We need a wall-mounted combiner box for the installers who put solar on farm roofs and small works. It joins six strings into one DC output beside the inverter. At the moment they wire loose parts on site and get it wrong. Each string gives up to 9 A in the brightest sun and up to 500 V. The rules here want a fuse in every positive lead. The box must also switch the whole output off and protect the inverter from surges picked up by the roof wiring. Plan on 20,000 a year.

It hangs outdoors, IP65, -20 to 45 °C, on four 6 mm wall screws. One person holds it up, so keep it under 4 kg. It gets 310 mm of width, 420 mm of height with its panel connectors, and 165 mm of depth. Strings arrive on 4 mm PV plugs (IEC 62852 type, M12 panel thread). The output is two cables up to 13 mm thick, and earth goes to an M6 stud. All cables come from below. The door has to swing back at least 160 degrees, close by hand with under 50 N and no tools, and take a small padlock with a 3 mm shackle. Service crews carry standard 10 x 38 mm fuses. They should see which one has blown and change it without tools, and no finger may reach live metal with the door open, because the strings stay live all day.

We mould plastics and have presses, a machine shop and a wiring room. Around us are suppliers for castings, sheet metal, extrusions, springs and wire forms, rubber, turned parts, plating, circuit boards and the usual electrical catalogue parts.

The designer's answer:

**What sets the size**

Six strings at 9 A make 54 A. I size all the copper for 63 A, or 10.5 A a string, and the insulation for 550 V. A 63 A breaker would carry only about 50 A in the warm box, so the breaker is an 80 A unit. The copper needs no more for it, as the strings cannot give even 63 A. String fuses are 15 A, above 1.5 x 9 = 13.5 A.

Twelve panel connectors have bodies 18.8 mm wide, and fingers need room between them. At a pitch of 26.5 mm a single row is 11 x 26.5 + 18.8 = 310 mm long, which uses the whole width before any gland. Two rows of six, 47 mm apart in depth, leave room beside them for two M20 glands for the output and two M12 glands, one for earth and one spare.

Breaker and surge protector are catalogue units for a 35 mm rail, so everything goes on one rail: a negative block, six fuse holders, a two-pole protector and a two-pole breaker. All but the breaker take 9 modules x 17.8 = 160 mm. The 80 A breaker is 54 mm wide, and with a 5 mm clip-on end stop the row is 219 mm long, on as much rail. The box is 221 mm wide inside at that depth, which a 7 mm screwed stop would fill. Bolting devices straight to the back would need a special foot for each and make replacements awkward. The breaker stands above the M20 glands, so the output cables run up to its lower terminals and step aside by 22 mm at most.

The opening becomes 228 x 328 mm, inside a 250 x 350 mm flange. The body is 117 mm deep and the door 33 mm.

**Plastic or steel**

The skin is about 0.32 m². In 1.2 mm steel it weighs 0.32 x 1.2 x 7.85 = 3.0 kg. In 3 mm PC-ABS it weighs about 1.1 kg. With the same contents the steel box would pass 5 kg, and it would need earthing. I mould body and door in flame-retardant PC-ABS.

The body has 2 degrees of draft and a central sprue in its back. Slides form the hinge holes. The sixteen floor entries lie across the mould's pull, so they are drilled in a jig. The box hangs on four wall plates. Their screws go into blind holes that leave 2 mm of plastic, so the floor entries are the only holes into the sealed space.

**Keeping water out**

A lip 2.5 mm high on the body enters the door's groove and presses a 4 mm EPDM sponge cord. The cord lies 1 mm below the rim, so it is squeezed 1.5 mm, or 38%, when the rims meet. The rims set the squeeze, whatever the latch pulls.

A quarter-turn lock would need a hole through the sealed area, and screws would need a tool. I use two over-centre latches outside the seal. Each base slides into a T-slot on the outer wall from behind. The pull drives it against the flange, and a hot-staked lug only stops it sliding back.

The bail is 2 mm spring wire and stretches 0.8 mm at dead centre, at about 220 N. On the way there the lever has to overcome at most about 150 N at an arm of 1.9 mm. At the thumb tab, 35 mm out, that is 8 N before friction.

**Fuses that can be changed beside live strings**

Open clips are simple but leave 500 V bare. A drawer that pulls right out leaves an open hole over the contacts and a loose part in the hand. I choose a carrier that stays on a pivot. It swings 97 degrees, draws the fuse from both clips and is held there by a moulded pawl. The end of the fuse then stands more than 20 mm above the neighbouring holders. A shutter on the carrier covers the upper clip. I estimate about 8 mm of air between the open fuse and that clip, to be measured on first mouldings.

The case is two PA6 V0 halves, 17.6 mm wide together, riveted over spigots. Wire mouths are 6.6 mm square and screw holes 6.5 mm, against a 12 mm test finger. The clips are silver-plated phosphor bronze. Each terminal is a folded steel cage that its M5 screw draws up, pressing the conductor against the clip's tail.

A small board with an LED and four 680 kilohm resistors sits across each fuse. With 550 V over a blown fuse it passes 550 / 2.72 M = 0.2 mA and lights a red window.

**Joining the currents**

A tinned copper comb, 1.5 mm thick, joins the six holder tops and the protector. Plain pins are 5 mm wide. The red link to the breaker leaves at the fifth holder, where the comb's pin carries the other five strings. I make that pin 10 mm wide: 52.5 A / 15 mm² = 3.5 A/mm². The 9 mm bar carries at most four strings, 42 / 13.5 = 3.1 A/mm². An extruded sleeve covers it.

The negatives need six wires and one link under screws that all face front. Six 6 mm wires side by side need about 37 mm, two modules more than I want to give. A brass bar stepped at the back takes them in three pairs, one behind another, within one module. It is sawn, milled and drilled with stock tools.

**Making and assembling**

At 20,000 boxes, and six times that in holders, moulds and progressive dies suit the plastic and strip parts. The case halves open along one pull, with 0.6 degrees of draft. Bail and hinge pins come from the wire bender and the cold header, and the rail is roll-formed. Breaker, protector, fuses, connectors, glands, lugs, screws and the door's sign are bought.

Inserts and latches go into the body first. The rail is screwed to a moulded plate on the bench, then block, holders, protector, breaker, end stop and comb are fitted in the open. The panel drops in on four screws. Connectors and glands follow, then the wiring, the block's cover, and last the door with its gasket, sign and two pins.

**Check against the targets**

- Width: met, about 276 mm from hinge to shut latch. Height: met, about 380 mm from drip rail to connector tips; the loose earth tail hangs lower. Depth: met, 150 mm, with 15 mm left for the wall plates.
- Mass: met by estimate, 3.5 kg, in which the breaker's 0.5 kg is a guess. To be weighed.
- Six strings, 9 A, 500 V: met by estimate for the fuses and the copper sections, not shown for the breaker. The 16 mm² links run at 63 / 16 = 3.9 A/mm². The breaker's rating falls in a warm box, so 54 A at 45 °C is to be tested. I guess 30 W of loss, which over about 0.3 m² at 5 W/m²K gives a 20 K rise. Inside it is then 65 °C, where a 63 A breaker commonly carries about 0.8 x 63 = 50 A, 4 A too little. By the same factor the 80 A unit carries 0.8 x 80 = 64 A, but only in shade: full sun brings up to 0.25 x 0.35 x 1000 = 88 W to the front. That heat must be worked out with the breaker maker's derating, and a sunshade added if the result is under 54 A; the test must include sun on the box.
- Surges: a type 2 protector for 600 V DC, with its own earth lead, suits the 500 V. Its protection level has still to be compared with what the inverter withstands. Switching off: met by the two-pole breaker.
- IP65 and -20 °C: to be tested, with attention to the gasket midway between latches and at its butt joint. Sunlight: open, as plain PC-ABS turns brittle in it; a UV-stabilised grade or a coating must be chosen before release.
- Door: met, it swings back past 180 degrees before it touches the wall. Latch force: about 8 N a lever, plus friction and the gasket's push; to be tested against the 50 N. Padlock: met, 4 mm eyes.
- Plugs, cables and earth: met, by the panel connectors with 4 mm contacts, the M20 glands for 13 mm cable and the M6 ring on the earth lead, for a stud about 45 mm below the box. The 6 mm wall screws hold four wall plates, packed loose, that screw to the back; the hold of those screws in the plastic is to be tested.
- Fuse change without tools: met, for 10 x 38 fuses.
- Seeing a blown fuse: not met yet. With the other strings running, the voltage across a blown fuse may be only about 100 V. That leaves 0.04 mA, which could be too dim in daylight. Also, a string's own 9 A cannot blow a 15 A fuse; the other strings do, and their voltage leaves the LED reversed and dark. The board must work either way round and save charge for flashes, to be tested at 100 V. Whether its parts fit into the carrier is to be checked.
- Finger safety: the holders' openings are small enough. The negative block relies on its wires to fill its end openings. Both need the test finger, also with a carrier open.

One hazard remains: nothing stops someone opening a holder under load, which would draw an arc. The breaker must be off first, and the box says so. Either the carriers get a lock that the breaker frees, or the buyer agrees to warnings alone; that answer is not in yet. The model still lacks a pad-printed warning on each carrier's face, as such holders usually have. A yellow sign, stuck inside the door, gives the order: note the red window, switch off, open only that holder. With the breaker off, all strings stand at nearly the same voltage and the lamp may go dark.

**Dark lamps**

The new lamp board is not yet in the model that follows. It holds up the release.

design.py (build123d, millimetres) builds the pieces and their assembly, and ends with product, the parts list, where each made piece names the folder of its shop programs. Its other words: bodies: what moves as one, the first standing still; joins: how the copies of a body hold; joints: a tree, each at 0 in the pose drawn; after: joints that move first; holds_by: the pair that keeps a setting, or hand, or load; stops: copies that meet at the end of a range; followers: pushed along until they touch; order: each copy with the way it comes from, and how far; show: about six seconds of the product at work; stands: false if it is held, hung or bolted down; mounted: what a wall, door or bench holds; along: threaded on before the wire is fixed; bends: pressed aside as the other moves; in_place: wound, tied or threaded where it sits; limbs: a latch, tab or flap that bends as part of its piece; yearly: how many are made in a year; spec: the ratings, loads, sizes and flows of such a product; tools: tool points with their payload; harnesses: wires and cables with their ends, holds and runs, cut to length. Part 1 of 2:

FILE: design.py
from math import asin, atan2, cos, degrees, hypot, radians, sin, tan

from build123d import *
from build123d import SkipClean


# Enclosure: x to the right, y up, z out of the flange's face
HEIGHT = 215  # the box's middle above the floor
HALF_W, HALF_H, CORNER = 114, 164, 2  # the opening
WALL = 3
DEPTH, DRAFT = 117, 2
FLANGE, FLANGE_T = 11, 4
EDGE = HALF_W + FLANGE
LIP_IN, LIP_OUT, LIP_H = 4.1, 5.7, 2.5  # sealing lip, outward from the opening
LIP_PADS = (-139, -48, 48, 139)
DRIP_L, DRIP_H, DRIP_GAP = 232, 7, 0.6
EYE, EYE_D = (126.5, -53), 4  # for a padlock
WALL_SCREWS = [(x, y) for x in (-101, 101) for y in (-151, 151)]
DOOR_DEPTH, RIM_T = 33, 7.5
DOOR_OPEN, DOOR_MOST = 177, 229.5
SIGN = (120, 80, 0.25)
GROOVE_IN, GROOVE_OUT = 2.5, 7.3
GROOVE_DEEP, GASKET_T = 5, 4  # the latches squeeze the sponge by 38%, until the rims meet
GASKET_IN, GASKET_OUT = GROOVE_IN - 0.3, GROOVE_OUT + 0.3
GRIP_AT, GRIP_L, GRIP_OUT = -27, 68, 7.5
HINGE_X, HINGES = -130.5, (115, -115)
KNUCKLE_D, LUG_L, HINGE_L, HINGE_PLAY = 10.4, 20, 50, 0.3
PIN_D, PIN_L, PIN_POINT, PIN_KNURL = 4.5, 46, 0.4, 10
PIN_HEAD_D, PIN_HEAD_H, PIN_CROWN = 6.8, 1.4, 1
LUG_BORE, KNUCKLE_BORE = PIN_D + 0.2, PIN_D - 0.05  # the pin's knurl bites into the outer knuckle

# Mounting plate and rail
PLATE_W, PLATE_H, PLATE_T, PLATE_DEEP = 211, 312, 3, 103
PLATE_BACK = DEPTH - WALL - PLATE_DEEP - 0.2  # rim and ribs reach to the back wall
GRID, GRID_HOLE, COLUMNS, ROWS = 5, 3, 40, 60
GRID_DRAFT = PLATE_T * tan(radians(1.5))
PLATE_SCREWS = [(x, y) for x in (-87.5, 87.5) for y in (-122.5, 122.5)]
RAIL_W, RAIL_H, RAIL_T, RAIL_TROUGH, RAIL_R = 35, 7.5, 1, 27, 0.8  # EN 60715 top-hat rail
RAIL_L, RAIL_X, RAIL_AT = 219, 0, -7.5
SLOT_L, SLOT_W, SLOTS = 15, 5.3, [98 - 25 * i for i in range(8)]
RAIL_SCREWS = [(x, RAIL_AT) for x in (-75, 75)]

# Latches: about the lever's pivot, x outward, y to the back
LATCHES, LATCH_X, LATCH_Y = (115, -115), 129.5, 5
NECK_X, NECK_W, GUSSET_AT = 121.6, 16, 21
TEE_X, TEE_T, TEE_W, SEAT_END = 117.2, 2.5, 22, 16
STAKE = 1  # the neck's end is hot-staked so far into a rebate of the flange
LEVER_T, LEVER_R = 1, 1
LEVER_W, LEVER_TOP, LEVER_EAR, CHEEK_R = 22, 6.1, 3.6, 4
WEB_FROM, WEB_TO = 6, 26
TAB_L, TAB_W, TAB_R, TAB_ANGLE = 8, 18.8, 5, 10
RIVET_HOLE, BAIL_HOLE, BAIL_EYE = 2.7, 2.2, (0.9, 12.4)
BAIL_D, BAIL_W, BAIL_LEG, BAIL_HOOK, BAIL_END, BAIL_R = 2, 28.5, 25.7, 8, 8, 3.3
HOOK_X = 123.4  # the face of the door's hook
LEVER_SHUT, LEVER_MOST = 6, 189  # the bail stretches 0.8 at dead centre (220 N); shut, its eye lies 18 degrees past, and its bar is drawn 0.5 into the door
LEVER_POSE, BAIL_POSE = (142, 61), (-94, 198)
BAIL_SWING, SWING_LEVER = (-4, 262), 30  # from the flange round to the wall, with the lever so far open

# Entries in the floor
STRING_XS, ENTRY_ROWS = [-92 + 26.5 * i for i in range(6)], (36, 83)
LARGE_X, LARGE_HOLE = 69.5, 20.5  # for an EN 62444 gland M20 x 1.5
SMALL_X, SMALL_HOLE = 98, 12.3  # for an EN 62444 gland or a PV connector, M12
LARGE = dict(d=20, flats=25, high=27, cable=13, nut=26, nut_t=6)
SMALL = dict(d=12, flats=15, high=21, cable=7, nut=18, nut_t=5)
CAP_H, STRING_D, EARTH_D = 19, 6, 4.8
CRIMP_END, RING_END = 20, 18  # where a lead enters its connector's contact, and the earth ring

# Rail devices to DIN 43880: x up, y out of the rail's face, z along the rail
PITCH, FIRST_X = 17.8, -83
POLES = (-PITCH / 2, PITCH / 2)
HALF, SKIN, TAPER = 8.8, 1.5, 0.6  # a half case, its wall and its draft
ROOM = HALF - SKIN
END, SHOULDER, NOSE, NOSE_TOP = 42.5, 44, 22.5, 58
RECESS, HOOK_REACH, LIP_SLOT, CATCH_ROOT, BACK_FACE = 17.65, 16.3, 1.2, 14, -4.3  # foot for the EN 60715 rail
CATCH_BACK, CATCH_SLIT = -RECESS - SKIN, 1.5  # the slit's far wall stops the pried catch
PRY_AT, PRY_W = 2.5, 1.6  # the groove for a screwdriver lies so far past the case's end
BOSS_D, RIVET_GRIP = 6.4, 15
SPIGOT_D, SPIGOT_L = 4.2, 5  # spigots line the lid up, and sleeve the rivets across the seam
BREAKER_END, BREAKER_NOSE, HANDLE_PIVOT, HANDLE_THROW = 40, 60, (3, 55.5), 70
BREAKER_PITCH = 27  # an 80 A pole is one and a half modules wide
BREAKER_POLES, BREAKER_HALF = (-BREAKER_PITCH / 2, BREAKER_PITCH / 2), BREAKER_PITCH - 0.1
BREAKER_RIVETS = [(24, 36), (-24, 36), (24, 7), (-26, 7), (14, 52)]
STOP_W = 5  # one 7 wide would run into the box's wall

# Fuse holder
ROUND_SHOULDER = [(END, 35), (END - 2.3, SHOULDER - 1.7), (END - 4, SHOULDER), (NOSE, SHOULDER)]
HOLDER_FRONT = [*ROUND_SHOULDER, (NOSE, NOSE_TOP), (-7, NOSE_TOP), (-11, 62), (-15, 62), (-NOSE, NOSE_TOP), *[(-x, y) for x, y in ROUND_SHOULDER[::-1]]]
TERMINAL, ACCESS_D = 33.5, 6.5
MOUTH, MOUTH_AT = 6.6, 16.4  # square round the clamped cable, 5 in front of the cage
MOUTH_W, MOUTH_H, MOUTH_IN = 8.6, 9.5, 26.5  # of the bought devices
CAGE_L, CAGE_T, CAGE_R, THROAT_H, THROAT_W = 8, 1.5, 0.8, 7.5, 10.5
CAGE_H = THROAT_H + 3 * CAGE_T + 0.05
BACKING_RIBS, BACKING_T = (20, 23), 1  # level with the clamped cage
PIVOT, PIVOT_D, HUB_R = (-17, 57), 5.4, 3.8
CARRIER_FACE = 68
CARRIER_OPEN = 97  # open, the fuse and its whole way out lie over 8 from both clips
OPENED = Pos(*PIVOT) * Rot(0, 0, -CARRIER_OPEN)  # this frame of the carrier lies square when it is open
HEEL = 2.1  # the carrier's lower wall, from the pivot
WINDOW_AT, WINDOW = 5, (1.2, 3.1)
PIPE_T, PIPE_W, PIPE_END = 1.6, 3, 55  # the window's stem leads the lamp's light
HOLDER_RIVETS = [(-10, 6), (22, 6), (25.4, 40.6)]
FUSE_D, FUSE_L, FUSE_CAP, FUSE_TILT = 10.3, 38, 9.5, 20  # IEC 60269-6 link, 10 x 38
FUSE = Pos(*PIVOT) * Rot(0, 0, FUSE_TILT) * Pos(8.5, -20)
GUIDE_R, GUIDE_TOP = 37.7, 55.5  # just outside the sweep of the longest fuse
PAWL_ROOT, PAWL_T, PAWL_BITE = 21, 2, 0.6  # the pawl's tooth drops over the guide's top and holds the carrier open
SHUTTER_R = 34.2
CRADLE_W, CRADLE_R, COLLAR_L = 7.2, 6.9, 7.4  # the cradle swings between the jaws, its collar inside them
POCKET_LIPS = {1: [(-FUSE_L / 2, -COLLAR_L / 2), (3, 11)], -1: [(-COLLAR_L / 2, 3)]}
CLIP_T, CLIP_R, CLIP_W = 0.8, 1.6, 6
CLIPS = {1: FUSE * Pos(15.6, 0), -1: FUSE * Pos(-15, 0) * Rot(0, 0, -90)}  # each flares toward where its cap comes from
JAWS = {1: [(-13, 6.8), (0.8, 5.2), (3.3, 6.4)], -1: [(-9.5, 6.5), (0, 5.05), (2.8, 6.2)]}  # drawn 0.3 and 0.4 into the caps; spread, their tips clear the case
JAW_FREE = 2  # the long upper jaws are bent so many degrees further: they press with 12 N, the lower with 19
TAIL, TAIL_W, TAIL_R = 18, 8, 2.4
SCREW_L, SCREW_HEAD_H = 12, 3.3
SCREW_HEAD = TAIL + CLIP_T + SCREW_L

# Blown-fuse lamp, in the fuse's frame
LAMP_AT, LAMP_T, LAMP_L, LAMP_EDGES, STRUT = 8, 0.8, 27, (-6.6, 3), 9  # the board straddles the carrier's strut
LAMP = FUSE * Pos(0, LAMP_AT) * Rot(-90, 0, 0)
LED_AT = 11
LEAF_T, LEAF_W, LEAF_R = 0.15, 3, 0.8
LEAF = [(5.2, LAMP_AT - LEAF_T / 2), (7.8, LAMP_AT - LEAF_T / 2), (12.5, 4.8), (14.7, 5.6)]  # drawn 0.3 into the cap

# Comb busbar
COMB_PINS, COMB_AT, COMB_FRONT, LINK_HOLDER = 7, 44, 32, 4
COMB_T, COMB_R, COMB_TIP, COMB_BAR = 1.5, 4.5, 30, 9
COMB_PIN_W, FEED_PIN_W = 5, 10  # the pin at the link carries five strings, at 3.5 A a mm2
COMB_PIN_WS = [FEED_PIN_W if i == LINK_HOLDER else COMB_PIN_W for i in range(COMB_PINS)]
SLEEVE_T, SLEEVE_END = 1.3, 6.7
SLEEVE_GRIP = 0.25  # the sleeve's two springy walls are drawn into the bar that they grip
BLADE_L, BLADE_W, BLADE_T = 13, 6.2, 2.5  # the links' lugs: a flat blade, with the barrel set off behind it
LINK_LUG, TWIN_LUG, BOOT_T = dict(d=7.6, length=11), dict(d=10, length=20), 0.7

# Negative block
BLOCK_END, BLOCK_TOP, COVER_T, LINTEL = 37.5, 48, 1.5, 41
BLOCK_FRONT = [(BLOCK_END, BLOCK_TOP), (-BLOCK_END, BLOCK_TOP)]
BLOCK_RIVETS = [(-33.8, 3.7), (33.8, 7), (-33.8, 44.3)]  # 9 or more from the bar
BAR_W, BAR_H, BAR_TOP, BAR_END = IN / 2, IN, 42, 29
BAR_BACK = BAR_TOP - BAR_H
STEPS = [(-18.5 + 10 * i, 36.3 - 7.5 * i) for i in range(3)]  # riser and height of each pair of ways: deeper pairs pass behind the nearer screws
WAYS, WAY_SCREW, MAIN_SCREWS = (-3.1, 3.1), 4.5, (24, 15.5)
WAY_D, WAY_DEEP, WAY_FLOOR, WAY_THREAD, WAY_SCREW_LS = 3.5, 9, 4.3, 6, (5, 12, 20)
WAY_CLEAR, WAY_TAPPED, WAY_DRILLED = 4.2, 1.3, 3.5  # the screws' bore, and how far tap and drill pass the way's axis
MAIN_AT, MAIN_D, MAIN_DEEP = 29, 7, 17.5

UP = (Align.CENTER, Align.CENTER, Align.MIN)
DOWN = (Align.CENTER, Align.CENTER, Align.MAX)
CUT = Mode.SUBTRACT


def span(x0, x1, y0, y1, mode=Mode.ADD):
    """A rectangle between its edges, in the open sketch."""
    return Polygon((x0, y0), (x1, y0), (x1, y1), (x0, y1), align=None, mode=mode)


def rim(grow, mode=Mode.ADD):
    """The opening's outline, grown outward, in the open sketch."""
    return RectangleRounded(2 * (HALF_W + grow), 2 * (HALF_H + grow), CORNER + grow, mode=mode)


def tub(grow, deep, draft):
    """A drafted block on the opening's outline, with a rounded bottom."""
    grow_end = grow - abs(deep) * tan(radians(draft))
    with BuildPart() as block:
        with BuildSketch():
            rim(grow)
        with BuildSketch(Plane.XY.offset(deep)):
            RectangleRounded(2 * (HALF_W + grow_end), 2 * (HALF_H + grow_end), CORNER + grow)
        loft(ruled=True)
        fillet(block.edges().group_by(Axis.Z)[0 if deep < 0 else -1], 1 + grow)
    return block.part


def strip(points, thick, radius):
    """The section of a bent strip, from the corners of its middle line."""
    with BuildSketch() as section:
        with BuildLine():
            FilletPolyline(*points, radius=radius + thick / 2)
        trace(line_width=thick)
    return section.sketch


def body_moulding():
    with BuildPart() as body:
        add(tub(WALL, -DEPTH, DRAFT))
        with BuildSketch() as flange:
            rim(FLANGE)
            with Locations(EYE):
                Circle(5.5)
            fillet(flange.vertices().sort_by_distance((*EYE, 0)).filter_by(lambda v: abs(v.X - EDGE) < 0.01)[:2], 6)
        extrude(amount=-FLANGE_T, taper=1)
        drip = HALF_H + FLANGE + DRIP_GAP
        with BuildSketch(Plane.YZ):  # drip rails over the door's top and bottom edges
            Polygon((drip - 3, 0), (drip - 2.9, -FLANGE_T), (drip + 2.5, -FLANGE_T), (drip + 2.7, 0),
                    (drip + 2.5, DRIP_H), (drip + 0.2, DRIP_H), (drip, 0), align=None)
            fillet(vertices().group_by(Axis.Y)[-1], 1)
            mirror(about=Plane.YZ)
        extrude(amount=DRIP_L / 2, both=True)
        with BuildSketch():  # sealing lip
            rim(LIP_OUT)
            rim(LIP_IN, CUT)
        extrude(amount=LIP_H)
        with Locations([(side * (HALF_W + LIP_IN - 0.5), y) for side in (-1, 1) for y in LIP_PADS]):
            Box(1.6, 12, GROOVE_DEEP - GASKET_T, align=UP)
        for y in HINGES:
            with BuildSketch(Plane.XZ.offset(-y)):
                with Locations((HINGE_X, 0)):
                    Circle(KNUCKLE_D / 2)
                span(HINGE_X, -HALF_W, -KNUCKLE_D / 2, 0)
                with Locations((HINGE_X, 0)):
                    Circle(LUG_BORE / 2, mode=CUT)
            extrude(amount=LUG_L / 2, both=True)
        with BuildSketch(Plane.XY.offset(-FLANGE_T)), Locations([(0, y) for y in LATCHES]):  # latch seats
            span(HALF_W, TEE_X + 2 * TEE_T, -TEE_W / 2 - TEE_T, TEE_W / 2 + TEE_T)
        extrude(amount=FLANGE_T - SEAT_END, taper=1)
        with BuildSketch(*[Plane.XZ.offset(y + side * GUSSET_AT) for y in LATCHES for side in (-1, 1)]):  # gussets beside the latches
            Polygon((HALF_W, 1 - FLANGE_T), (EDGE - 0.5, 1 - FLANGE_T), (HALF_W, -SEAT_END - 4), align=None)
        extrude(amount=1, both=True)
        with BuildSketch(Plane.XY.offset(-FLANGE_T)), Locations([(0, y) for y in LATCHES]):  # T-slots, open to the back
            span(TEE_X, TEE_X + TEE_T, -TEE_W / 2, TEE_W / 2)
            span(TEE_X, EDGE, -NECK_W / 2 - 0.2, NECK_W / 2 + 0.2)
        extrude(amount=-SEAT_END, mode=CUT)
        with BuildSketch(), Locations([(0, y) for y in LATCHES]):
            span(NECK_X - 0.2, EDGE + 1, -NECK_W / 2 - 0.2, NECK_W / 2 + 0.2)
        extrude(amount=-FLANGE_T, mode=CUT)
        with Locations([(NECK_X, y) for y in LATCHES]):
            Box(2 * STAKE, NECK_W + 0.4, STAKE + 0.2, align=DOWN, mode=CUT)
        add(tub(0, WALL - DEPTH, DRAFT), mode=CUT)
        with BuildSketch(Plane.XY.offset(WALL - DEPTH)), Locations(PLATE_SCREWS):  # plate bosses
            Circle(5.2)
        extrude(amount=DEPTH - WALL - PLATE_DEEP - PLATE_T, taper=1)
        with Locations([(x, y, -PLATE_DEEP - PLATE_T) for x, y in PLATE_SCREWS]):
            Cylinder(2.5, 6.5, align=DOWN, mode=CUT)
        with BuildSketch(Plane.XY.offset(WALL - DEPTH)), Locations(WALL_SCREWS):
            Circle(4.5)
        extrude(amount=9, taper=1)
        with Locations([(x, y, -DEPTH) for x, y in WALL_SCREWS]):  # blind holes for the wall plates' 4.2 tapping screws
            Cylinder(1.7, 10, align=UP, mode=CUT)
        with Locations(EYE):
            Hole(EYE_D / 2)
    return body.part


def make_body():
    with BuildPart() as body:
        add(body_moulding())
        with Locations([BOX.inverse() * place for place in CONNECTORS + SMALL_GLANDS]):
            Cylinder(SMALL_HOLE / 2, 3 * WALL, mode=CUT)
        with Locations([BOX.inverse() * place for place in LARGE_GLANDS]):
            Cylinder(LARGE_HOLE / 2, 3 * WALL, mode=CUT)
    return body.part


def door_hollows():
    """The door's inside, the gasket's groove and the grip's recess."""
    with BuildPart() as hollows:
        add(tub(0, DOOR_DEPTH - WALL, 1))
        with BuildSketch():
            rim(GROOVE_OUT)
            rim(GROOVE_IN, CUT)
        extrude(amount=GROOVE_DEEP, taper=TAPER)
        with BuildSketch(), Locations((EDGE, GRIP_AT)):
            Polygon((-1.2, -GRIP_L / 2 - 2), (GRIP_OUT - 2, 1.5 - GRIP_L / 2), (GRIP_OUT - 2, GRIP_L / 2 - 1.5), (-1.2, GRIP_L / 2 + 2), align=None)
        extrude(amount=3, taper=1)
    return hollows.part


def make_door():
    with BuildPart() as door:
        with BuildSketch():
            rim(FLANGE)
        extrude(amount=RIM_T, taper=1)
        fillet(door.edges().group_by(Axis.Z)[-1], 3)
        add(tub(WALL, DOOR_DEPTH, 1))
        with BuildSketch(), Locations((EDGE, GRIP_AT)):  # grip
            Polygon((-2, -GRIP_L / 2 - 5), (GRIP_OUT, -GRIP_L / 2), (GRIP_OUT, GRIP_L / 2), (-2, GRIP_L / 2 + 5), align=None)
            fillet(vertices().group_by(Axis.X)[-1], 4)
        extrude(amount=5.5, taper=1)
        with Locations(EYE):
            Hole(EYE_D / 2)
        for y in LATCHES:  # hooks for the bails
            with BuildSketch(Plane.XZ.offset(-y)):
                Polygon((EDGE - 3.4, 3), (EDGE - 0.1, 3), (EDGE - 0.2, RIM_T + 2), (HOOK_X, RIM_T + 2), (HOOK_X, RIM_T), (EDGE - 3.4, RIM_T), align=None)
            extrude(amount=LEVER_W / 2 - 1, both=True)
        for y in HINGES:
            for side in (-1, 1):
                with BuildSketch(Plane.XZ.offset(side * (LUG_L / 2 + HINGE_PLAY) - y)):
                    with Locations((HINGE_X, 0)):
                        Circle(KNUCKLE_D / 2)
                    span(HINGE_X, 2 - EDGE, 0, KNUCKLE_D / 2)
                extrude(amount=side * ((HINGE_L - LUG_L) / 2 - HINGE_PLAY))
        with Locations(PINS):
            Cylinder(KNUCKLE_BORE / 2, PIN_L + 1, align=DOWN, mode=CUT)
        add(door_hollows(), mode=CUT)
    return door.part


def make_gasket():
    with BuildPart() as gasket:
        with BuildSketch():
            rim(GASKET_OUT)
            rim(GASKET_IN, CUT)
        extrude(amount=GASKET_T)
    return gasket.part


def make_hinge_pin():
    with BuildPart() as pin:
        Cylinder(PIN_HEAD_D / 2, PIN_HEAD_H, align=UP)
        fillet(pin.edges().sort_by(Axis.Z)[-1], PIN_CROWN)
        Cylinder(PIN_D / 2, PIN_L, align=DOWN)
        chamfer(pin.edges().sort_by(Axis.Z)[0], PIN_POINT)
    return pin.part


def make_latch_base(staked=True):
    pad = LEVER_TOP - LEVER_T
    with BuildPart() as base:
        with BuildSketch():  # head, with the pad that stops the shut lever
            Polygon((EDGE + 0.2 - LATCH_X, 0.2 - LATCH_Y), (pad / cos(radians(LEVER_SHUT)) + (0.2 - LATCH_Y) * tan(radians(LEVER_SHUT)), 0.2 - LATCH_Y),
                    Vector(pad, 9.7).rotate(Axis.Z, -LEVER_SHUT), (EDGE + 0.2 - LATCH_X, SEAT_END - LATCH_Y), align=None)
            fillet(vertices().group_by(Axis.Y)[0].sort_by(Axis.X)[-1], pad - 0.1)
        extrude(amount=LEVER_W / 2 - LEVER_T - 0.3, both=True, taper=TAPER)
        chamfer(base.faces().filter_by(Axis.Z).edges(), 0.4)  # clears the lever's bends
        with BuildSketch(), Locations((-LATCH_X, -LATCH_Y)):  # neck
            Polygon((NECK_X, 0.2), (EDGE + 1, 0.2), (EDGE + 1, SEAT_END), (TEE_X + 1, SEAT_END), (TEE_X + 1, FLANGE_T), (NECK_X, FLANGE_T), align=None)
        extrude(amount=NECK_W / 2, both=True, taper=TAPER)
        with BuildSketch(), Locations((NECK_X - LATCH_X, 0.2 - LATCH_Y)):  # lug, moulded upright
            span(*(-STAKE, STAKE, 0, STAKE) if staked else (0, STAKE, -STAKE, STAKE))
        extrude(amount=NECK_W / 2, both=True, taper=TAPER)
        with BuildSketch(), Locations((-LATCH_X, -LATCH_Y)):  # tee, tight in its slot and drawn against the flange
            span(TEE_X - 0.05, TEE_X + TEE_T + 0.13, FLANGE_T - 0.04, SEAT_END)
        extrude(amount=TEE_W / 2 + 0.04, both=True, taper=TAPER)
        for side in (-1, 1):  # cored from both ends
            with BuildSketch(Plane.XY.offset(side * 1.2)):
                Polygon((-6, -2.8), (-3.2, -2.8), (-3.2, 3.4), (2.8, 3.4), (2.8, 7.6), (-8.8, 7.6), (-8.8, 1.6), (-6, 1.6), align=None)
            extrude(amount=side * LEVER_W / 2, taper=-TAPER, mode=CUT)
            Cone(RIVET_HOLE / 2 - 0.05, RIVET_HOLE / 2 + 0.07, LEVER_W / 2, rotation=(90 - 90 * side, 0, 0), align=UP, mode=CUT)
    return base.part


def lever_line():
    web, side = LEVER_TOP - LEVER_T / 2, (LEVER_W - LEVER_T) / 2
    return [(-LEVER_EAR, -side), (web, -side), (web, side), (-LEVER_EAR, side)]


def tab_line():
    web, knee = LEVER_TOP - LEVER_T / 2, WEB_TO + 1.5
    return [(web, WEB_TO), (web, knee), (web + TAB_L * sin(radians(TAB_ANGLE)), knee + TAB_L * cos(radians(TAB_ANGLE)))]


def make_latch_lever():
    with BuildPart() as lever:
        with BuildSketch(Plane.XZ.offset(LEVER_EAR)):
            add(strip(lever_line(), LEVER_T, LEVER_R))
        extrude(amount=LEVER_EAR + WEB_TO, dir=(0, 1, 0))
        with BuildSketch():
            span(-LEVER_EAR, LEVER_EAR, 0, WEB_TO)
            fillet(vertices().group_by(Axis.Y)[-1].sort_by(Axis.X)[0], CHEEK_R)
            span(1, LEVER_TOP, WEB_FROM, WEB_TO)
            Circle(LEVER_EAR)
            Circle(RIVET_HOLE / 2, mode=CUT)
            with Locations(BAIL_EYE):
                Circle(BAIL_HOLE / 2, mode=CUT)
        extrude(amount=LEVER_W, both=True, mode=Mode.INTERSECT)
        with BuildSketch():  # thumb tab
            add(strip(tab_line(), LEVER_T, LEVER_R))
        extrude(amount=TAB_W / 2, both=True)
        fillet(lever.faces().sort_by(Axis.Y)[-1].edges().sort_by(SortBy.LENGTH)[:2], TAB_R)
    return lever.part


def make_bail():
    half = [(0, 0, BAIL_W / 2 - BAIL_END), (0, 0, BAIL_W / 2), (0, -BAIL_LEG, BAIL_W / 2), (-BAIL_HOOK, -BAIL_LEG, BAIL_W / 2)]
    with BuildPart() as bail:
        with BuildLine():
            FilletPolyline(*half, *[(x, y, -z) for x, y, z in half[::-1]], radius=BAIL_R)
        with BuildSketch(Plane.XY.offset(half[0][2])):
            Circle(BAIL_D / 2)
        sweep()
    return bail.part


def grid_pins(low=-PLATE_H / 2, high=PLATE_H / 2):
    """The plate's drafted square holes between two heights: none at the corners or the screws."""
    tip = (GRID_DRAFT, GRID_DRAFT, GRID_HOLE - GRID_DRAFT, GRID_HOLE - GRID_DRAFT)
    pin = Solid.make_wedge(GRID_HOLE, PLATE_T, GRID_HOLE, *tip, Plane((-GRID_HOLE / 2, -GRID_HOLE / 2), x_dir=(1, 0, 0), z_dir=(0, 1, 0)))
    places = [(GRID * (i - (COLUMNS - 1) / 2), GRID * (j - (ROWS - 1) / 2)) for i in range(COLUMNS) for j in range(ROWS)]
    return [Pos(x, y) * pin for x, y in places if low < y < high and abs(x) + abs(y) < GRID * ((COLUMNS + ROWS) / 2 - 3.5)
            and all(hypot(x - a, y - b) > 4 for a, b in PLATE_SCREWS) and all(hypot(x - a, y - b) > 6 for a, b in RAIL_SCREWS)]


def plate_blank():
    with BuildPart() as plate:
        with BuildSketch() as outline:
            Rectangle(PLATE_W, PLATE_H)
            with GridLocations(PLATE_W, PLATE_H, 2, 2):
                Circle(15, mode=CUT)
            fillet(vertices(), 2)
        extrude(amount=-PLATE_BACK, taper=1)
        with BuildSketch(Plane.XY.offset(-PLATE_BACK)):  # rim and ribs behind
            add(outline.sketch)
            offset(amount=-2)
            with GridLocations(1, 8 * GRID, 1, 8):
                Rectangle(PLATE_W, 1.6, mode=CUT)
            with GridLocations(10 * GRID, 1, 4, 1):
                Rectangle(1.6, PLATE_H, mode=CUT)
        extrude(amount=PLATE_BACK - PLATE_T, taper=1, mode=CUT)
        with BuildSketch(Plane.XY.offset(-PLATE_T)), Locations(RAIL_SCREWS):
            Circle(4.4)
        extrude(amount=PLATE_T - PLATE_BACK, taper=1)
        with Locations(PLATE_SCREWS):
            Hole(4.5 / 2)
        with Locations(RAIL_SCREWS):
            Hole(3.3 / 2)
    return plate.part


def with_grid(blank, operation):
    """A blank with the grid's pins cut out or joined on, in bands of four rows."""
    edges = [-PLATE_H, *[GRID * (row - ROWS / 2) for row in range(4, ROWS, 4)], PLATE_H]
    first, *others = [operation((blank & Pos(0, (low + high) / 2) * Box(2 * PLATE_W, high - low, DEPTH)).solid(), *grid_pins(low, high)).solid()
                      for low, high in zip(edges, edges[1:])]
    with SkipClean():
        return first.fuse(*others, glue=True)


def make_plate():
    return with_grid(plate_blank(), Solid.cut)


def rail_line():
    half = [((RAIL_TROUGH - RAIL_T) / 2, RAIL_T / 2), ((RAIL_TROUGH - RAIL_T) / 2, RAIL_H - RAIL_T / 2), (RAIL_W / 2, RAIL_H - RAIL_T / 2)]
    return [(-y, z) for y, z in half[::-1]] + half


def make_rail():
    with BuildPart() as rail:
        with BuildSketch(Plane.YZ):
            add(strip(rail_line(), RAIL_T, RAIL_R))
        extrude(amount=RAIL_L / 2, both=True)
        with BuildSketch(), Locations([(x, 0) for x in SLOTS]):
            SlotOverall(SLOT_L, SLOT_W)
        extrude(amount=RAIL_T, mode=CUT)
    return rail.part


def din_foot(end, lid=False):
    """The back of a device for an EN 60715 rail: a fixed hook above; below, a sprung catch with its prying tab or, on a lid, a rigid shoulder."""
    groove, tab = -end - PRY_AT, BACK_FACE + SKIN
    catch = [(CATCH_BACK - CATCH_SLIT, CATCH_ROOT), (CATCH_BACK, CATCH_ROOT), (CATCH_BACK, tab),
             (groove + SKIN, tab), (groove + SKIN, 0), (groove, 0), (groove, tab), (groove - PRY_W, tab), (groove - PRY_W, 0),
             (groove - PRY_W - SKIN, 0), (groove - PRY_W - SKIN, BACK_FACE), (-RECESS - 0.5, BACK_FACE),
             (-HOOK_REACH, -LIP_SLOT - 0.6), (-HOOK_REACH, -LIP_SLOT), (-RECESS, -LIP_SLOT),
             (-RECESS, CATCH_ROOT), (CATCH_SLIT - RECESS, CATCH_ROOT), (CATCH_SLIT - RECESS, 0)]
    shoulder = [(CATCH_BACK - CATCH_SLIT, -2), (-RECESS - 0.6, -2), (-RECESS, -RAIL_T), (-RECESS, 0)]
    return [(-end, 0), (CATCH_BACK - CATCH_SLIT, 0), *(shoulder if lid else catch), (RECESS, 0), (RECESS, -LIP_SLOT),
            (HOOK_REACH, -LIP_SLOT), (HOOK_REACH, -LIP_SLOT - 1), (RECESS + 0.5, BACK_FACE), (end, BACK_FACE)]


def tray(front, end, lid):
    """Half a device's case with its foot, open to z = 0."""
    low, high = CATCH_BACK - CATCH_SLIT, CATCH_SLIT - RECESS
    with BuildPart() as half:
        with BuildSketch():
            Polygon(*din_foot(end, lid), *front, align=None)
        extrude(amount=HALF, taper=TAPER)
        with BuildSketch():
            Polygon((-end, 0), (low, 0), (low, CATCH_ROOT), (high, CATCH_ROOT), (high, 0),
                    (RECESS + 0.5, 0), (RECESS + 0.5, BACK_FACE), (end, BACK_FACE), *front, align=None)
            offset(amount=-SKIN, kind=Kind.INTERSECTION)
            if lid:
                span(low, high, SKIN, CATCH_ROOT)
        extrude(amount=ROOM, taper=TAPER, mode=CUT)
        if lid:
            with BuildSketch():  # the shell's catch runs free
                span(low, high, BACK_FACE, 2 * SKIN)
            extrude(amount=0.3, mode=CUT)
    return half.part


def rivet_holes(rivets):
    with Locations([(x, y, RIVET_GRIP / 2) for x, y in rivets]):
        Cylinder(1.9, HALF, align=UP, mode=CUT)
        Cone(1.2, 1.05, RIVET_GRIP / 2 + SPIGOT_L, align=DOWN, mode=CUT)


def rivet_bosses(rivets, lid):
    """Bosses in the open part: the shell's have spigots, the lid's their sockets."""
    with Locations(rivets):
        Cone(BOSS_D / 2 - 0.1, BOSS_D / 2, HALF, align=UP)
        if lid:
            Cone(SPIGOT_D / 2 + 0.05, SPIGOT_D / 2, SPIGOT_L + 0.2, align=UP, mode=CUT)
        else:
            Cone(SPIGOT_D / 2 - 0.1, SPIGOT_D / 2, SPIGOT_L, align=DOWN)
    rivet_holes(rivets)


def holder_half(lid):
    cage_in, cage_out, keeper = TERMINAL - CAGE_L / 2 - 0.3, TERMINAL + CAGE_L / 2 + 0.3, SCREW_HEAD + SCREW_HEAD_H + 0.4
    stop, over_tail, lower_base = FUSE_L / 2 + 1.2, JAWS[1][0][0] + CLIP_T / 2 + 0.1, JAWS[-1][0][0]
    with BuildPart() as half:
        add(tray(HOLDER_FRONT, END, lid))
        with BuildSketch():  # opening for the carrier
            span(SKIN - NOSE, NOSE - SKIN, 50, CARRIER_FACE)
            span(-NOSE - 1, 0, PIVOT[1] - 1, CARRIER_FACE)
        extrude(amount=ROOM, mode=CUT)
        with Locations(PIVOT):
            Cone(PIVOT_D / 2 - 0.1, PIVOT_D / 2, HALF, align=UP)
        with BuildSketch(Plane.XY.offset(ROOM)):  # cage guides, and ribs that keep the screws' heads
            span(cage_in - SKIN, cage_in, -3.5, SHOULDER - 0.5)
            span(-cage_in, SKIN - cage_in, 0.5, SHOULDER - 0.5)
            for side in (-1, 1):
                for y in (keeper, SCREW_HEAD - 0.3 - SKIN):
                    span(*sorted((side * (cage_in - 0.5), side * (cage_out - 0.2 if lid else END - 1))), y, y + SKIN)
                if lid:  # ribs back the barriers' free edges against the screws' torque
                    for y in BACKING_RIBS:
                        span(*sorted((side * (cage_out + SKIN), side * (END - 1))), y, y + BACKING_T)
            with Locations(CLIPS[1] * Pos(0, JAWS[1][0][0] - CLIP_T / 2 - SKIN / 2)):  # the clips' seats, and the lower one's keeper
                Rectangle(CLIP_W, SKIN)
            with Locations(CLIPS[-1] * Pos(0, lower_base)):
                span(-2, 1, -CLIP_T / 2 - 2.6, -CLIP_T / 2)
                span(CLIP_W / 2 + 0.3, CLIP_W / 2 + 2.3, CLIP_T / 2 + 0.1, CLIP_T / 2 + 0.1 + SKIN)
        extrude(amount=-ROOM, taper=TAPER)
        if not lid:
            with BuildSketch(Plane.XY.offset(ROOM)), GridLocations(2 * cage_out + SKIN, 1, 2, 1):  # barriers cross the seam and reach the lid's floor
                span(-SKIN / 2, SKIN / 2, 8, keeper + SKIN)
            extrude(amount=0.1 - 2 * ROOM, taper=TAPER)
        with BuildSketch(Plane.XY.offset(ROOM)):  # the fuse's end stop, and the guide that drives it into the lower clip
            Polygon(*[(FUSE * Pos(x, y)).position for x, y in ((stop, -4), (stop, over_tail), (stop + 1.3, over_tail), (stop + 1.3, -6.2))],
                    (NOSE - 0.5, SHOULDER - 1), (NOSE - 0.5, GUIDE_TOP + 2), (18, GUIDE_TOP + 2), align=None)
            with Locations(PIVOT):
                Circle(GUIDE_R, mode=CUT)
        extrude(amount=-ROOM, taper=TAPER)
        with BuildSketch():  # the ramp on which the open carrier's pawl stands
            Polygon((NOSE - 3, GUIDE_TOP - 1), (NOSE - 1, GUIDE_TOP + 1), (NOSE - 1, NOSE_TOP), (NOSE - 3, NOSE_TOP), align=None)
        extrude(amount=ROOM, mode=CUT)
        with BuildSketch(Plane.XY.offset(ROOM)), Locations(Pos(*PIVOT) * Rot(0, 0, CARRIER_OPEN)):  # stop for the open carrier's heel
            span(-HEEL, -0.3, -9.6, -HUB_R - 0.3)
        extrude(amount=1.4 - ROOM, taper=TAPER)
        with BuildSketch():  # slots for the clips' tails and the comb's pins
            span(cage_in - 2, cage_in + 1, TAIL - 0.05, TAIL + CLIP_T + 0.3)
            mirror(about=Plane.YZ)
            span(cage_out - 1, END + 1, TAIL - COMB_T - 0.2, MOUTH_AT + MOUTH / 2)
        extrude(amount=FEED_PIN_W / 2 + 0.2, dir=(0, 0, 1), mode=CUT)
        with BuildSketch(Plane.XY.offset(MOUTH / 2)), Locations((END, MOUTH_AT), (-END, MOUTH_AT)):  # wire mouths
            Rectangle(2 * (END - TERMINAL), MOUTH)
        extrude(amount=-PITCH, taper=-TAPER, mode=CUT)
        with BuildSketch(Plane.XZ.offset(-SHOULDER)), GridLocations(2 * TERMINAL, 1, 2, 1):
            Circle(ACCESS_D / 2)
        extrude(amount=SHOULDER - TAIL, mode=CUT)
        with BuildSketch(Plane.XZ.offset(-SHOULDER)), GridLocations(2 * END, 1, 2, 1):  # shallow fields round the screw holes
            SlotCenterToCenter(2 * (END - TERMINAL), 12)
        extrude(amount=0.2, mode=CUT)
        with BuildSketch(Plane.YZ.offset(NOSE - 2)), Locations((NOSE_TOP + 7.7, 0)):  # finger notch
            Circle(9.5)
        extrude(amount=3, mode=CUT)
        rivet_bosses(HOLDER_RIVETS, lid)
        rivet_holes([PIVOT])
    return half.part


def make_holder_shell():
    return holder_half(lid=False)


def make_holder_lid():
    return mirror(holder_half(lid=True), Plane.XY)


def pawl_outline():
    """A shutter's springy rim, with a tooth at its free end, as it lies when the carrier is open."""
    outer, tip, seat = GUIDE_R - 0.2, GUIDE_R + PAWL_BITE, GUIDE_TOP - PIVOT[1]
    inner, ramp_end = outer - PAWL_T, Vector(outer, 0).rotate(Axis.Z, 3)
    root = [Vector(x, y).rotate(Axis.Z, PAWL_ROOT) for x, y in ((outer, SKIN), (26.2, SKIN), (26.2, 0), (inner, 0))]
    with BuildSketch() as pawl:
        with BuildLine():
            Polyline((inner, seat), (outer + 0.1, seat), (tip, seat + 0.7), (tip, seat + 1.1), ramp_end)
            RadiusArc(ramp_end, root[0], -outer)
            Polyline(*root)
            RadiusArc(root[-1], (inner, seat), inner)
        make_face()
    return pawl.sketch


def make_carrier():
    knee, waist, pawl = (2, CARRIER_FACE), (-8.5, 64.2), pawl_outline()
    heel, leaf_end, front = PIVOT[0] - HEEL, LEAF[-1][0] + 0.6, FUSE_D / 2 + 0.15
    with BuildPart() as carrier:
        with BuildSketch():  # web, with a post that pushes the upper cap into its clip
            Polygon(*[(FUSE * Pos(x, y)).position for x, y in ((-17, 6), (10, 6), (10, front), (18, front))], (NOSE - 5, NOSE_TOP + 1), (NOSE - 5, CARRIER_FACE - 1),
                    (knee[0], CARRIER_FACE - 1), (PIVOT[0], 60), (heel - 0.5, PIVOT[1]), align=None)
            with Locations(OPENED):  # fin of the shutter
                Polygon((28, 0), (SHUTTER_R, 0), *[Vector(x, 0.5).rotate(Axis.Z, PAWL_ROOT) for x in (SHUTTER_R, 26.2)], align=None)
        extrude(amount=1, both=True)
        with BuildSketch(), Locations(FUSE):  # cradle, narrower than the caps, with a seat for the lamp board and its leaves' roots
            span(-FUSE_L / 2 - SKIN, 10, -CRADLE_R, CRADLE_R)
            span(-COLLAR_L, COLLAR_L, 0, LAMP_AT)
        extrude(amount=CRADLE_W / 2, both=True, taper=TAPER)
        with BuildSketch(), Locations(OPENED):  # the shutter covers the upper clip while the carrier is open
            add(pawl)
            span(28, SHUTTER_R, -0.3, SKIN - 0.3)
        mirror(extrude(amount=CRADLE_W / 2, taper=TAPER), Plane.XY)
        with Locations(FUSE * Pos(-COLLAR_L / 2, 0)):  # collar, which draws the fuse out of the clips
            Cylinder(CRADLE_R - 0.1, COLLAR_L, rotation=(0, 90, 0))
        add([fuse_pocket(1), fuse_pocket(-1)], mode=CUT)
        with BuildSketch(), Locations(FUSE):  # room for the lamp board, its leaves and its LED
            for side in (-1, 1):
                span(*sorted((side * STRUT / 2, side * leaf_end)), LAMP_AT - LEAF_T, LAMP_AT + LAMP_T + 0.1)
                span(*sorted((side * COLLAR_L, side * leaf_end)), 0, LAMP_AT)
            span(LED_AT - 2, LED_AT + 2, LAMP_AT, LAMP_AT + 3.4)
        extrude(amount=ROOM, both=True, mode=CUT)
        with BuildSketch():  # face, a little narrower than the holder
            Polygon((NOSE + 1, CARRIER_FACE), knee, waist, (waist[0] + 0.7, waist[1] - 1.9), (knee[0] + 0.4, CARRIER_FACE - 2), (NOSE + 1, CARRIER_FACE - 2), align=None)
        extrude(amount=HALF - 0.2, both=True, taper=TAPER)
        with BuildSketch():  # wall under the finger lip
            span(NOSE - 6, NOSE - 4.4, NOSE_TOP + 1, CARRIER_FACE - 1)
        extrude(amount=HALF - 0.2, both=True, taper=TAPER)
        with BuildSketch():  # the sill lies on the shell's rim and shuts the contact chamber
            span(-6.5, NOSE - 1.2, NOSE_TOP, NOSE_TOP + SKIN)
        extrude(amount=HALF - 0.2, both=True, taper=TAPER)
        with BuildSketch(), Locations(PIVOT):  # hub
            Circle(HUB_R)
        extrude(amount=ROOM - 0.2, both=True, taper=TAPER)
        with BuildSketch():  # neck and heel between the shells' cheeks, and a skirt behind the finger notch
            Polygon(waist, (-18.2, 60.5), (-17, NOSE_TOP), (-6, NOSE_TOP), (-6, NOSE_TOP + SKIN), (-11.5, NOSE_TOP + SKIN), (-11.5, 61),
                    (waist[0] + 1.6, waist[1] - 1.5), (waist[0] + 1, waist[1]), align=None)
            span(heel - SKIN, heel, 41.8, PIVOT[1])
            span(NOSE - 3.6, NOSE - 2.1, NOSE_TOP - 2.3, NOSE_TOP + 1)
        extrude(amount=ROOM - 0.2, both=True, taper=TAPER)
        add(window_seat(), mode=CUT)
        with Locations(PIVOT):
            Hole(PIVOT_D / 2 + 0.1)
    return carrier.part


def fuse_pocket(side):
    """The lengths of the fuse's pocket that have their lips on this side and are open to the other."""
    bore = FUSE_D / 2 + 0.15
    with BuildPart() as pocket:
        for start, end in POCKET_LIPS[side]:
            with BuildSketch(Plane.YZ.offset(start)):
                Circle(bore)
                with Locations((0, -4 * side)):
                    Trapezoid(2 * bore + 0.2, 8, 89.2, rotation=90 - 90 * side)
            extrude(amount=end - start)
        with BuildSketch(), Locations((FUSE_L / 2 - FUSE_CAP, -bore)):  # a nib on the cradle's springy end keeps the fuse from falling out
            Polygon((-3.9, -0.5), (0.4, -0.5), (-1.7, 0.5), (-2.7, 0.5), align=None)
        extrude(amount=bore, both=True, mode=CUT)
    return FUSE * pocket.part


def light_pipe(play=0, tight=0, above=0):
    with BuildPart() as pipe:
        with BuildSketch(Plane.XZ.offset(-NOSE_TOP - SKIN)):
            Ellipse(WINDOW[0] - play, WINDOW[1] - play)
        extrude(amount=NOSE_TOP + SKIN - CARRIER_FACE - above)
        with BuildSketch(Plane.XZ.offset(-NOSE_TOP - SKIN)):
            Rectangle(PIPE_T + tight, PIPE_W)
        extrude(amount=NOSE_TOP + SKIN - PIPE_END)
    return pipe.part


def window_seat(above=0):
    return Pos(WINDOW_AT, 0) * light_pipe(above=above)


def make_window():
    with BuildPart() as window:  # a light pipe, pressed through the sill up to its shoulder
        add(light_pipe(play=0.1, tight=0.08), rotation=(0, 90, 0))
    return window.part


def make_lamp_board():
    with BuildPart() as board:  # resistors and an LED across the fuse: it lights when the fuse has blown
        with BuildSketch():
            span(-LAMP_L / 2, LAMP_L / 2, *LAMP_EDGES)
            with Locations((0, LAMP_EDGES[1])):
                RectangleRounded(STRUT + 0.3, 2 * LAMP_EDGES[1] + 3, 0.5, mode=CUT)
        extrude(amount=LAMP_T)
    return board.part


def make_lamp_leaf():
    with BuildPart() as leaf:
        with BuildSketch():
            add(strip(LEAF, LEAF_T, LEAF_R))
        extrude(amount=LEAF_W / 2, both=True)
    return leaf.part


def jaw_line(side):
    return [(y, -z) for y, z in JAWS[side][::-1]] + JAWS[side]


def tail_line(side):
    """The middle of the upper (1) or lower (-1) clip's base and tail."""
    base, level = JAWS[side][0][0], TAIL + CLIP_T / 2
    knee, drop = ((6.5, base), 26.3) if side > 0 else ((5, base), -24.8)
    return [(-CLIP_W / 2, base), knee, *[tuple((CLIPS[side].inverse() * Pos(x, level)).position)[:2] for x in (drop, side * (TERMINAL + CAGE_L / 2))]]


def make_clip(side):
    with BuildPart() as clip:  # the jaws are drawn into the cap that they press
        with BuildSketch(Plane.YZ):
            add(strip(jaw_line(side), CLIP_T, CLIP_R))
        extrude(amount=CLIP_W / 2, both=True)
        with BuildSketch():
            add(strip(tail_line(side), CLIP_T, TAIL_R))
        extrude(amount=TAIL_W / 2, both=True)
    return clip.part


def cage_line():
    side, end, floor, roof = (THROAT_W + CAGE_T) / 2, THROAT_W / 2 - CAGE_R - 0.05, CAGE_T / 2, THROAT_H + 1.5 * CAGE_T
    return [(roof, end), (roof, -side), (floor, -side), (floor, side), (CAGE_H - CAGE_T / 2, side), (CAGE_H - CAGE_T / 2, -end)]


def make_cage():
    with BuildPart() as cage:  # folded, and tapped through both laps; its screw bears on the clip's tail and draws it up against the conductor
        with BuildSketch(Plane.YZ):
            add(strip(cage_line(), CAGE_T, CAGE_R))
        extrude(amount=CAGE_L / 2, both=True)
        with Locations(Pos(0, CAGE_H) * OUTWARD):
            Hole(2.5, CAGE_H / 2)
    return cage.part


def comb_line():
    return [(COMB_TIP, TAIL - COMB_T / 2), (COMB_AT + COMB_T / 2, TAIL - COMB_T / 2), (COMB_AT + COMB_T / 2, COMB_FRONT)]


def make_comb():
    with BuildPart() as comb:
        for i, width in enumerate(COMB_PIN_WS):
            with BuildSketch(Plane.XY.offset(i * PITCH)):
                add(strip(comb_line(), COMB_T, COMB_R))
            extrude(amount=width / 2, both=True)
        with BuildSketch(Plane.XY.offset(-COMB_PIN_W / 2)):
            span(COMB_AT, COMB_AT + COMB_T, COMB_FRONT - COMB_BAR, COMB_FRONT)
        extrude(amount=(COMB_PINS - 1) * PITCH + COMB_PIN_W)
    return comb.part


def sleeve_section():
    """Its lip lies in the pins' bend, so that the way behind the pins is free for the link's lug."""
    back, top, lip, grip = TAIL - COMB_T + 0.2, COMB_AT + COMB_T, COMB_AT - 0.3, TAIL + COMB_R
    return [(lip, back), (top + SLEEVE_T, back), (top + SLEEVE_T, COMB_FRONT + SLEEVE_T),
            (COMB_AT - SLEEVE_T, COMB_FRONT + SLEEVE_T), (COMB_AT - SLEEVE_T, grip), (COMB_AT + SLEEVE_GRIP, grip),
            (COMB_AT, COMB_FRONT), (top, COMB_FRONT), (top - SLEEVE_GRIP, grip), (top - SLEEVE_GRIP, back + SLEEVE_T), (lip, back + SLEEVE_T)]


def make_comb_sleeve():
    with BuildPart() as sleeve:
        with BuildSketch(Plane.XY.offset(-SLEEVE_END)):
            Polygon(*sleeve_section(), align=None)
        extrude(amount=(COMB_PINS - 1) * PITCH + 2 * SLEEVE_END)
    return sleeve.part


def block_half(lid):
    foot = STEPS[-1][0]
    with BuildPart() as half:
        add(tray(BLOCK_FRONT, BLOCK_END, lid))
        with BuildSketch():  # open to the front, and to the wires at both ends
            span(SKIN - BLOCK_END, BAR_END, BLOCK_TOP - 2, BLOCK_TOP + 1)
            span(-BLOCK_END - 1, 2 - BLOCK_END, BAR_BACK, LINTEL)
            span(BLOCK_END - 2, BLOCK_END + 1, MAIN_AT - 6, LINTEL)
        extrude(amount=ROOM, mode=CUT)
        with BuildSketch(Plane.XY.offset(ROOM)):  # bed, end stops and bridges that shut the bar in
            span(foot - SKIN - 0.2, BAR_END + SKIN + 0.2, BAR_BACK - 2, BAR_BACK)
            span(foot - SKIN - 0.2, foot - 0.2, BAR_BACK, BAR_BACK + 1.2)
            span(BAR_END + 0.2, BAR_END + SKIN + 0.2, BAR_BACK, MAIN_AT - 6)
            span(9.5, 9.5 + SKIN, BAR_TOP + 0.1, BAR_TOP + 4)
            span(BAR_END - 1.2, BAR_END + 0.6, BAR_TOP + 0.1, BLOCK_TOP - 0.5)
        extrude(amount=-ROOM, taper=TAPER)
        with Locations([(x, BAR_BACK + 4, ROOM) for x in (5, 25)] + [(STEPS[0][0] + 4, STEPS[0][1], ROOM)]):
            Box(SKIN, 10, ROOM - BAR_W / 2 - 0.1, align=DOWN)
        rivet_bosses(BLOCK_RIVETS, lid)
    return half.part


def make_block_shell():
    return block_half(lid=False)


def make_block_lid():
    return mirror(block_half(lid=True), Plane.XY)


def make_negative_bar():
    with BuildPart() as bar:
        with BuildSketch():  # stepped behind, so that all eight screws lie open in its front
            for riser, height in STEPS:
                span(riser, BAR_END, height - WAY_FLOOR, BAR_TOP)
            span(STEPS[-1][0], BAR_END, BAR_BACK, BAR_TOP)
        extrude(amount=BAR_W / 2, both=True)
        with Locations([(riser, height, z) for riser, height in STEPS for z in WAYS]):
            Cylinder(WAY_D / 2, WAY_DEEP, rotation=(0, 90, 0), align=UP, mode=CUT)
        with Locations([Pos(riser + WAY_SCREW, height, z) * OUTWARD for riser, height in STEPS for z in WAYS]):
            for d, start in ((WAY_CLEAR, WAY_THREAD), (4, -WAY_TAPPED), (3.3, 1 - WAY_DRILLED)):
                with Locations((0, 0, start)):
                    Cylinder(d / 2, BAR_H, align=UP, mode=CUT)
            with Locations((0, 0, -WAY_DRILLED)):
                Cone(0, 1.65, 1, align=UP, mode=CUT)
        with Locations((BAR_END, MAIN_AT)):
            Cylinder(MAIN_D / 2, MAIN_DEEP, rotation=(0, -90, 0), align=UP, mode=CUT)
        with Locations([(x, BAR_TOP) for x in MAIN_SCREWS]):
            Cylinder(3, BAR_TOP - MAIN_AT, rotation=(90, 0, 0), align=UP, mode=CUT)
    return bar.part


def make_block_cover():
    with BuildPart() as cover:
        with BuildSketch():
            span(-BLOCK_END - COVER_T, BLOCK_END + COVER_T, BLOCK_TOP, BLOCK_TOP + COVER_T)
        extrude(amount=HALF - 0.8, both=True, taper=TAPER)
        with BuildSketch():  # legs that snap under the end walls
            Polygon((BLOCK_END + COVER_T, BLOCK_TOP + 1), (BLOCK_END + 0.1, BLOCK_TOP + 1), (BLOCK_END + 0.1, LINTEL), (BLOCK_END - 0.5, LINTEL),
                    (BLOCK_END - 0.5, LINTEL - 0.5), (BLOCK_END + 0.4, LINTEL - 1.8), (BLOCK_END + COVER_T, LINTEL - 1.8), align=None)
        leg = extrude(amount=ROOM - 1, both=True, taper=TAPER)
        mirror(leg, Plane.YZ)
    return cover.part


# Bought units and standard parts
def make_fuse():
    with BuildPart() as fuse:
        Cylinder(FUSE_D / 2 - 0.35, FUSE_L - 1, rotation=(0, 90, 0))
        with GridLocations(FUSE_L - FUSE_CAP, 1, 2, 1):
            Cylinder(FUSE_D / 2, FUSE_CAP, rotation=(0, 90, 0))
    return fuse.part

def two_pole_case(shoulder, nose, terminals, pitch=PITCH):
    """A bought device two poles wide, with a mouth and a screw hole at each terminal."""
    end, half = shoulder[0][0], [*shoulder, (NOSE, nose)]
    with BuildPart() as case:
        with BuildSketch():
            Polygon(*din_foot(end), *half, *[(-x, y) for x, y in half[::-1]], align=None)
            fillet(vertices().filter_by(lambda v: v.Y > SHOULDER or v.Y > 1 and abs(v.X) > TERMINAL), 1)
        extrude(amount=pitch - 0.1, both=True)
        with Locations([(side * end, TAIL - MOUTH_H / 2, z) for side, z in terminals]):
            Box(2 * (end - MOUTH_IN), MOUTH_H, MOUTH_W, mode=CUT)
            with Locations((0, 1)):
                Box(7, MOUTH_H + 2, MOUTH_W, mode=CUT)
        with Locations([(side * TERMINAL, SHOULDER, z) for side, z in terminals]):
            Cylinder(ACCESS_D / 2 + 0.4, SHOULDER - TAIL, rotation=(90, 0, 0), align=UP, mode=CUT)
        with BuildSketch(Plane.XZ.offset(-SHOULDER)), GridLocations(2 * TERMINAL, pitch, 2, 2):
            Circle(5)
        extrude(amount=0.3, mode=CUT)
    return case.part


def make_device_terminal():
    with BuildPart() as terminal:  # pressure pad and screw of a bought device
        Cylinder(ACCESS_D / 2 + 0.4, SHOULDER - TAIL - 3.5, align=UP)
        with Locations((0, 0, SHOULDER - TAIL - 3.5)):
            Box(1, 6, 3, mode=CUT)
            Box(4, 1, 3, mode=CUT)
    return terminal.part


def make_protector_base():
    return two_pole_case(ROUND_SHOULDER, 20, PROTECTOR_TERMINALS)


def make_cartridge():
    with BuildPart() as cartridge:
        with BuildSketch():
            span(0.2 - NOSE, NOSE - 0.2, 20, CARRIER_FACE)
            fillet(vertices().group_by(Axis.Y)[-1], 1.5)
        extrude(amount=HALF - 0.1, both=True)
        with Locations((0, 58)), GridLocations(2 * NOSE, 4, 2, 4):  # grip ribs
            Box(1.6, 1.6, 8)
        with BuildSketch(Plane.XZ.offset(-CARRIER_FACE)), Locations((16, 0)):
            Ellipse(2.3, 3.5)
        extrude(amount=1.5, mode=CUT)
    return cartridge.part


def make_cartridge_flag():
    with BuildPart() as flag:
        with BuildSketch(Plane.XZ.offset(0.5 - CARRIER_FACE)), Locations((16, 0)):
            Ellipse(2.3, 3.5)
        extrude(amount=1)
    return flag.part


def make_breaker():
    with BuildPart() as breaker:
        add(two_pole_case([(BREAKER_END, SHOULDER), (NOSE, SHOULDER)], BREAKER_NOSE, BREAKER_TERMINALS, BREAKER_PITCH))
        with Locations([(x, y, side * BREAKER_HALF) for x, y in BREAKER_RIVETS for side in (-1, 1)]):
            Cylinder(1.8, 3, mode=CUT)
        with Locations([(*HANDLE_PIVOT, z) for z in BREAKER_POLES]):
            Cylinder(8.5, 15.4)
            Cylinder(8.8, 6.2, mode=CUT)
        with Locations([(0, 0, z) for z in BREAKER_POLES]):
            add(make_breaker_flag(), mode=CUT)
        with BuildSketch():  # seam between the poles
            span(-END - 1, END + 1, 1, CARRIER_FACE)
            span(0.4 - END, END - 0.4, 0, SHOULDER - 0.4, CUT)
            span(0.4 - NOSE, NOSE - 0.4, 0, BREAKER_NOSE - 0.4, CUT)
        extrude(amount=0.2, both=True, mode=CUT)
    return breaker.part


def make_breaker_flag():
    with BuildPart() as flag:
        with BuildSketch(Plane.XZ.offset(-BREAKER_NOSE)), Locations((-13, 2)):
            RectangleRounded(1.8, 4.4, 0.5)
        extrude(amount=1)
    return flag.part


def make_breaker_handle():
    with BuildPart() as handle:
        with Locations([(0, 0, z) for z in BREAKER_POLES]):
            Cylinder(8.6, 5.8)
            with Locations((0, 10)):
                Box(3.6, 5, 5.8)
            with Locations((0, 10.5)):
                Box(3.6, 3, 13)
        with BuildSketch(), Locations((0, 13.2)):  # tie bar
            RectangleRounded(4.6, 5, 1)
        extrude(amount=BREAKER_HALF - 0.2, both=True)
    return handle.part


def make_end_stop():
    with BuildPart() as stop:
        with BuildSketch():
            Polygon((-22, -4), (22, -4), (22, 20), (14, 28), (-14, 28), (-22, 20), align=None)
            span(-RAIL_W / 2, RAIL_W / 2, -RAIL_T, 0, CUT)
            span(-HOOK_REACH, HOOK_REACH, -5, 0, CUT)
        extrude(amount=STOP_W)
        with Locations((-4, 28, STOP_W / 2), (-10, 28, STOP_W / 2)):
            Box(3, 3, 7, mode=CUT)
    return stop.part


def make_sign():
    with BuildPart() as sign:  # printed with the order for changing a fuse
        Box(*SIGN, align=DOWN)
    return sign.part


def connector_stem():
    """The M12 panel thread and collar of an IEC 62852 PV connector; z points out of the box."""
    with BuildPart() as stem:
        Cylinder(6, 13, align=DOWN)
        Cylinder(9.4, 4, align=UP)
        Cylinder(7.5, 12, align=UP)
        Cylinder(STRING_D / 2, CRIMP_END, align=DOWN)
        with BuildSketch():
            Circle(8.2)
            Circle(6, mode=CUT)
        extrude(amount=1, mode=CUT)
    return stem.part


def make_plus_connector():
    with BuildPart() as connector:
        add(connector_stem())
        with Locations((0, 0, 36)):
            Cylinder(6, 25, align=DOWN)
            with BuildSketch(Plane.XY.offset(36)):  # catches for the plug's latch arms
                RectangleRounded(18.8, 9, 1.5)
                with GridLocations(14.6, 1, 2, 1):
                    Rectangle(2.4, 5, mode=CUT)
            extrude(amount=-9)
            Cylinder(9.7 / 2, 5, align=DOWN, mode=CUT)
            Cylinder(8.1 / 2, 23, align=DOWN, mode=CUT)
        Cylinder(2, 22, align=UP)
    return connector.part
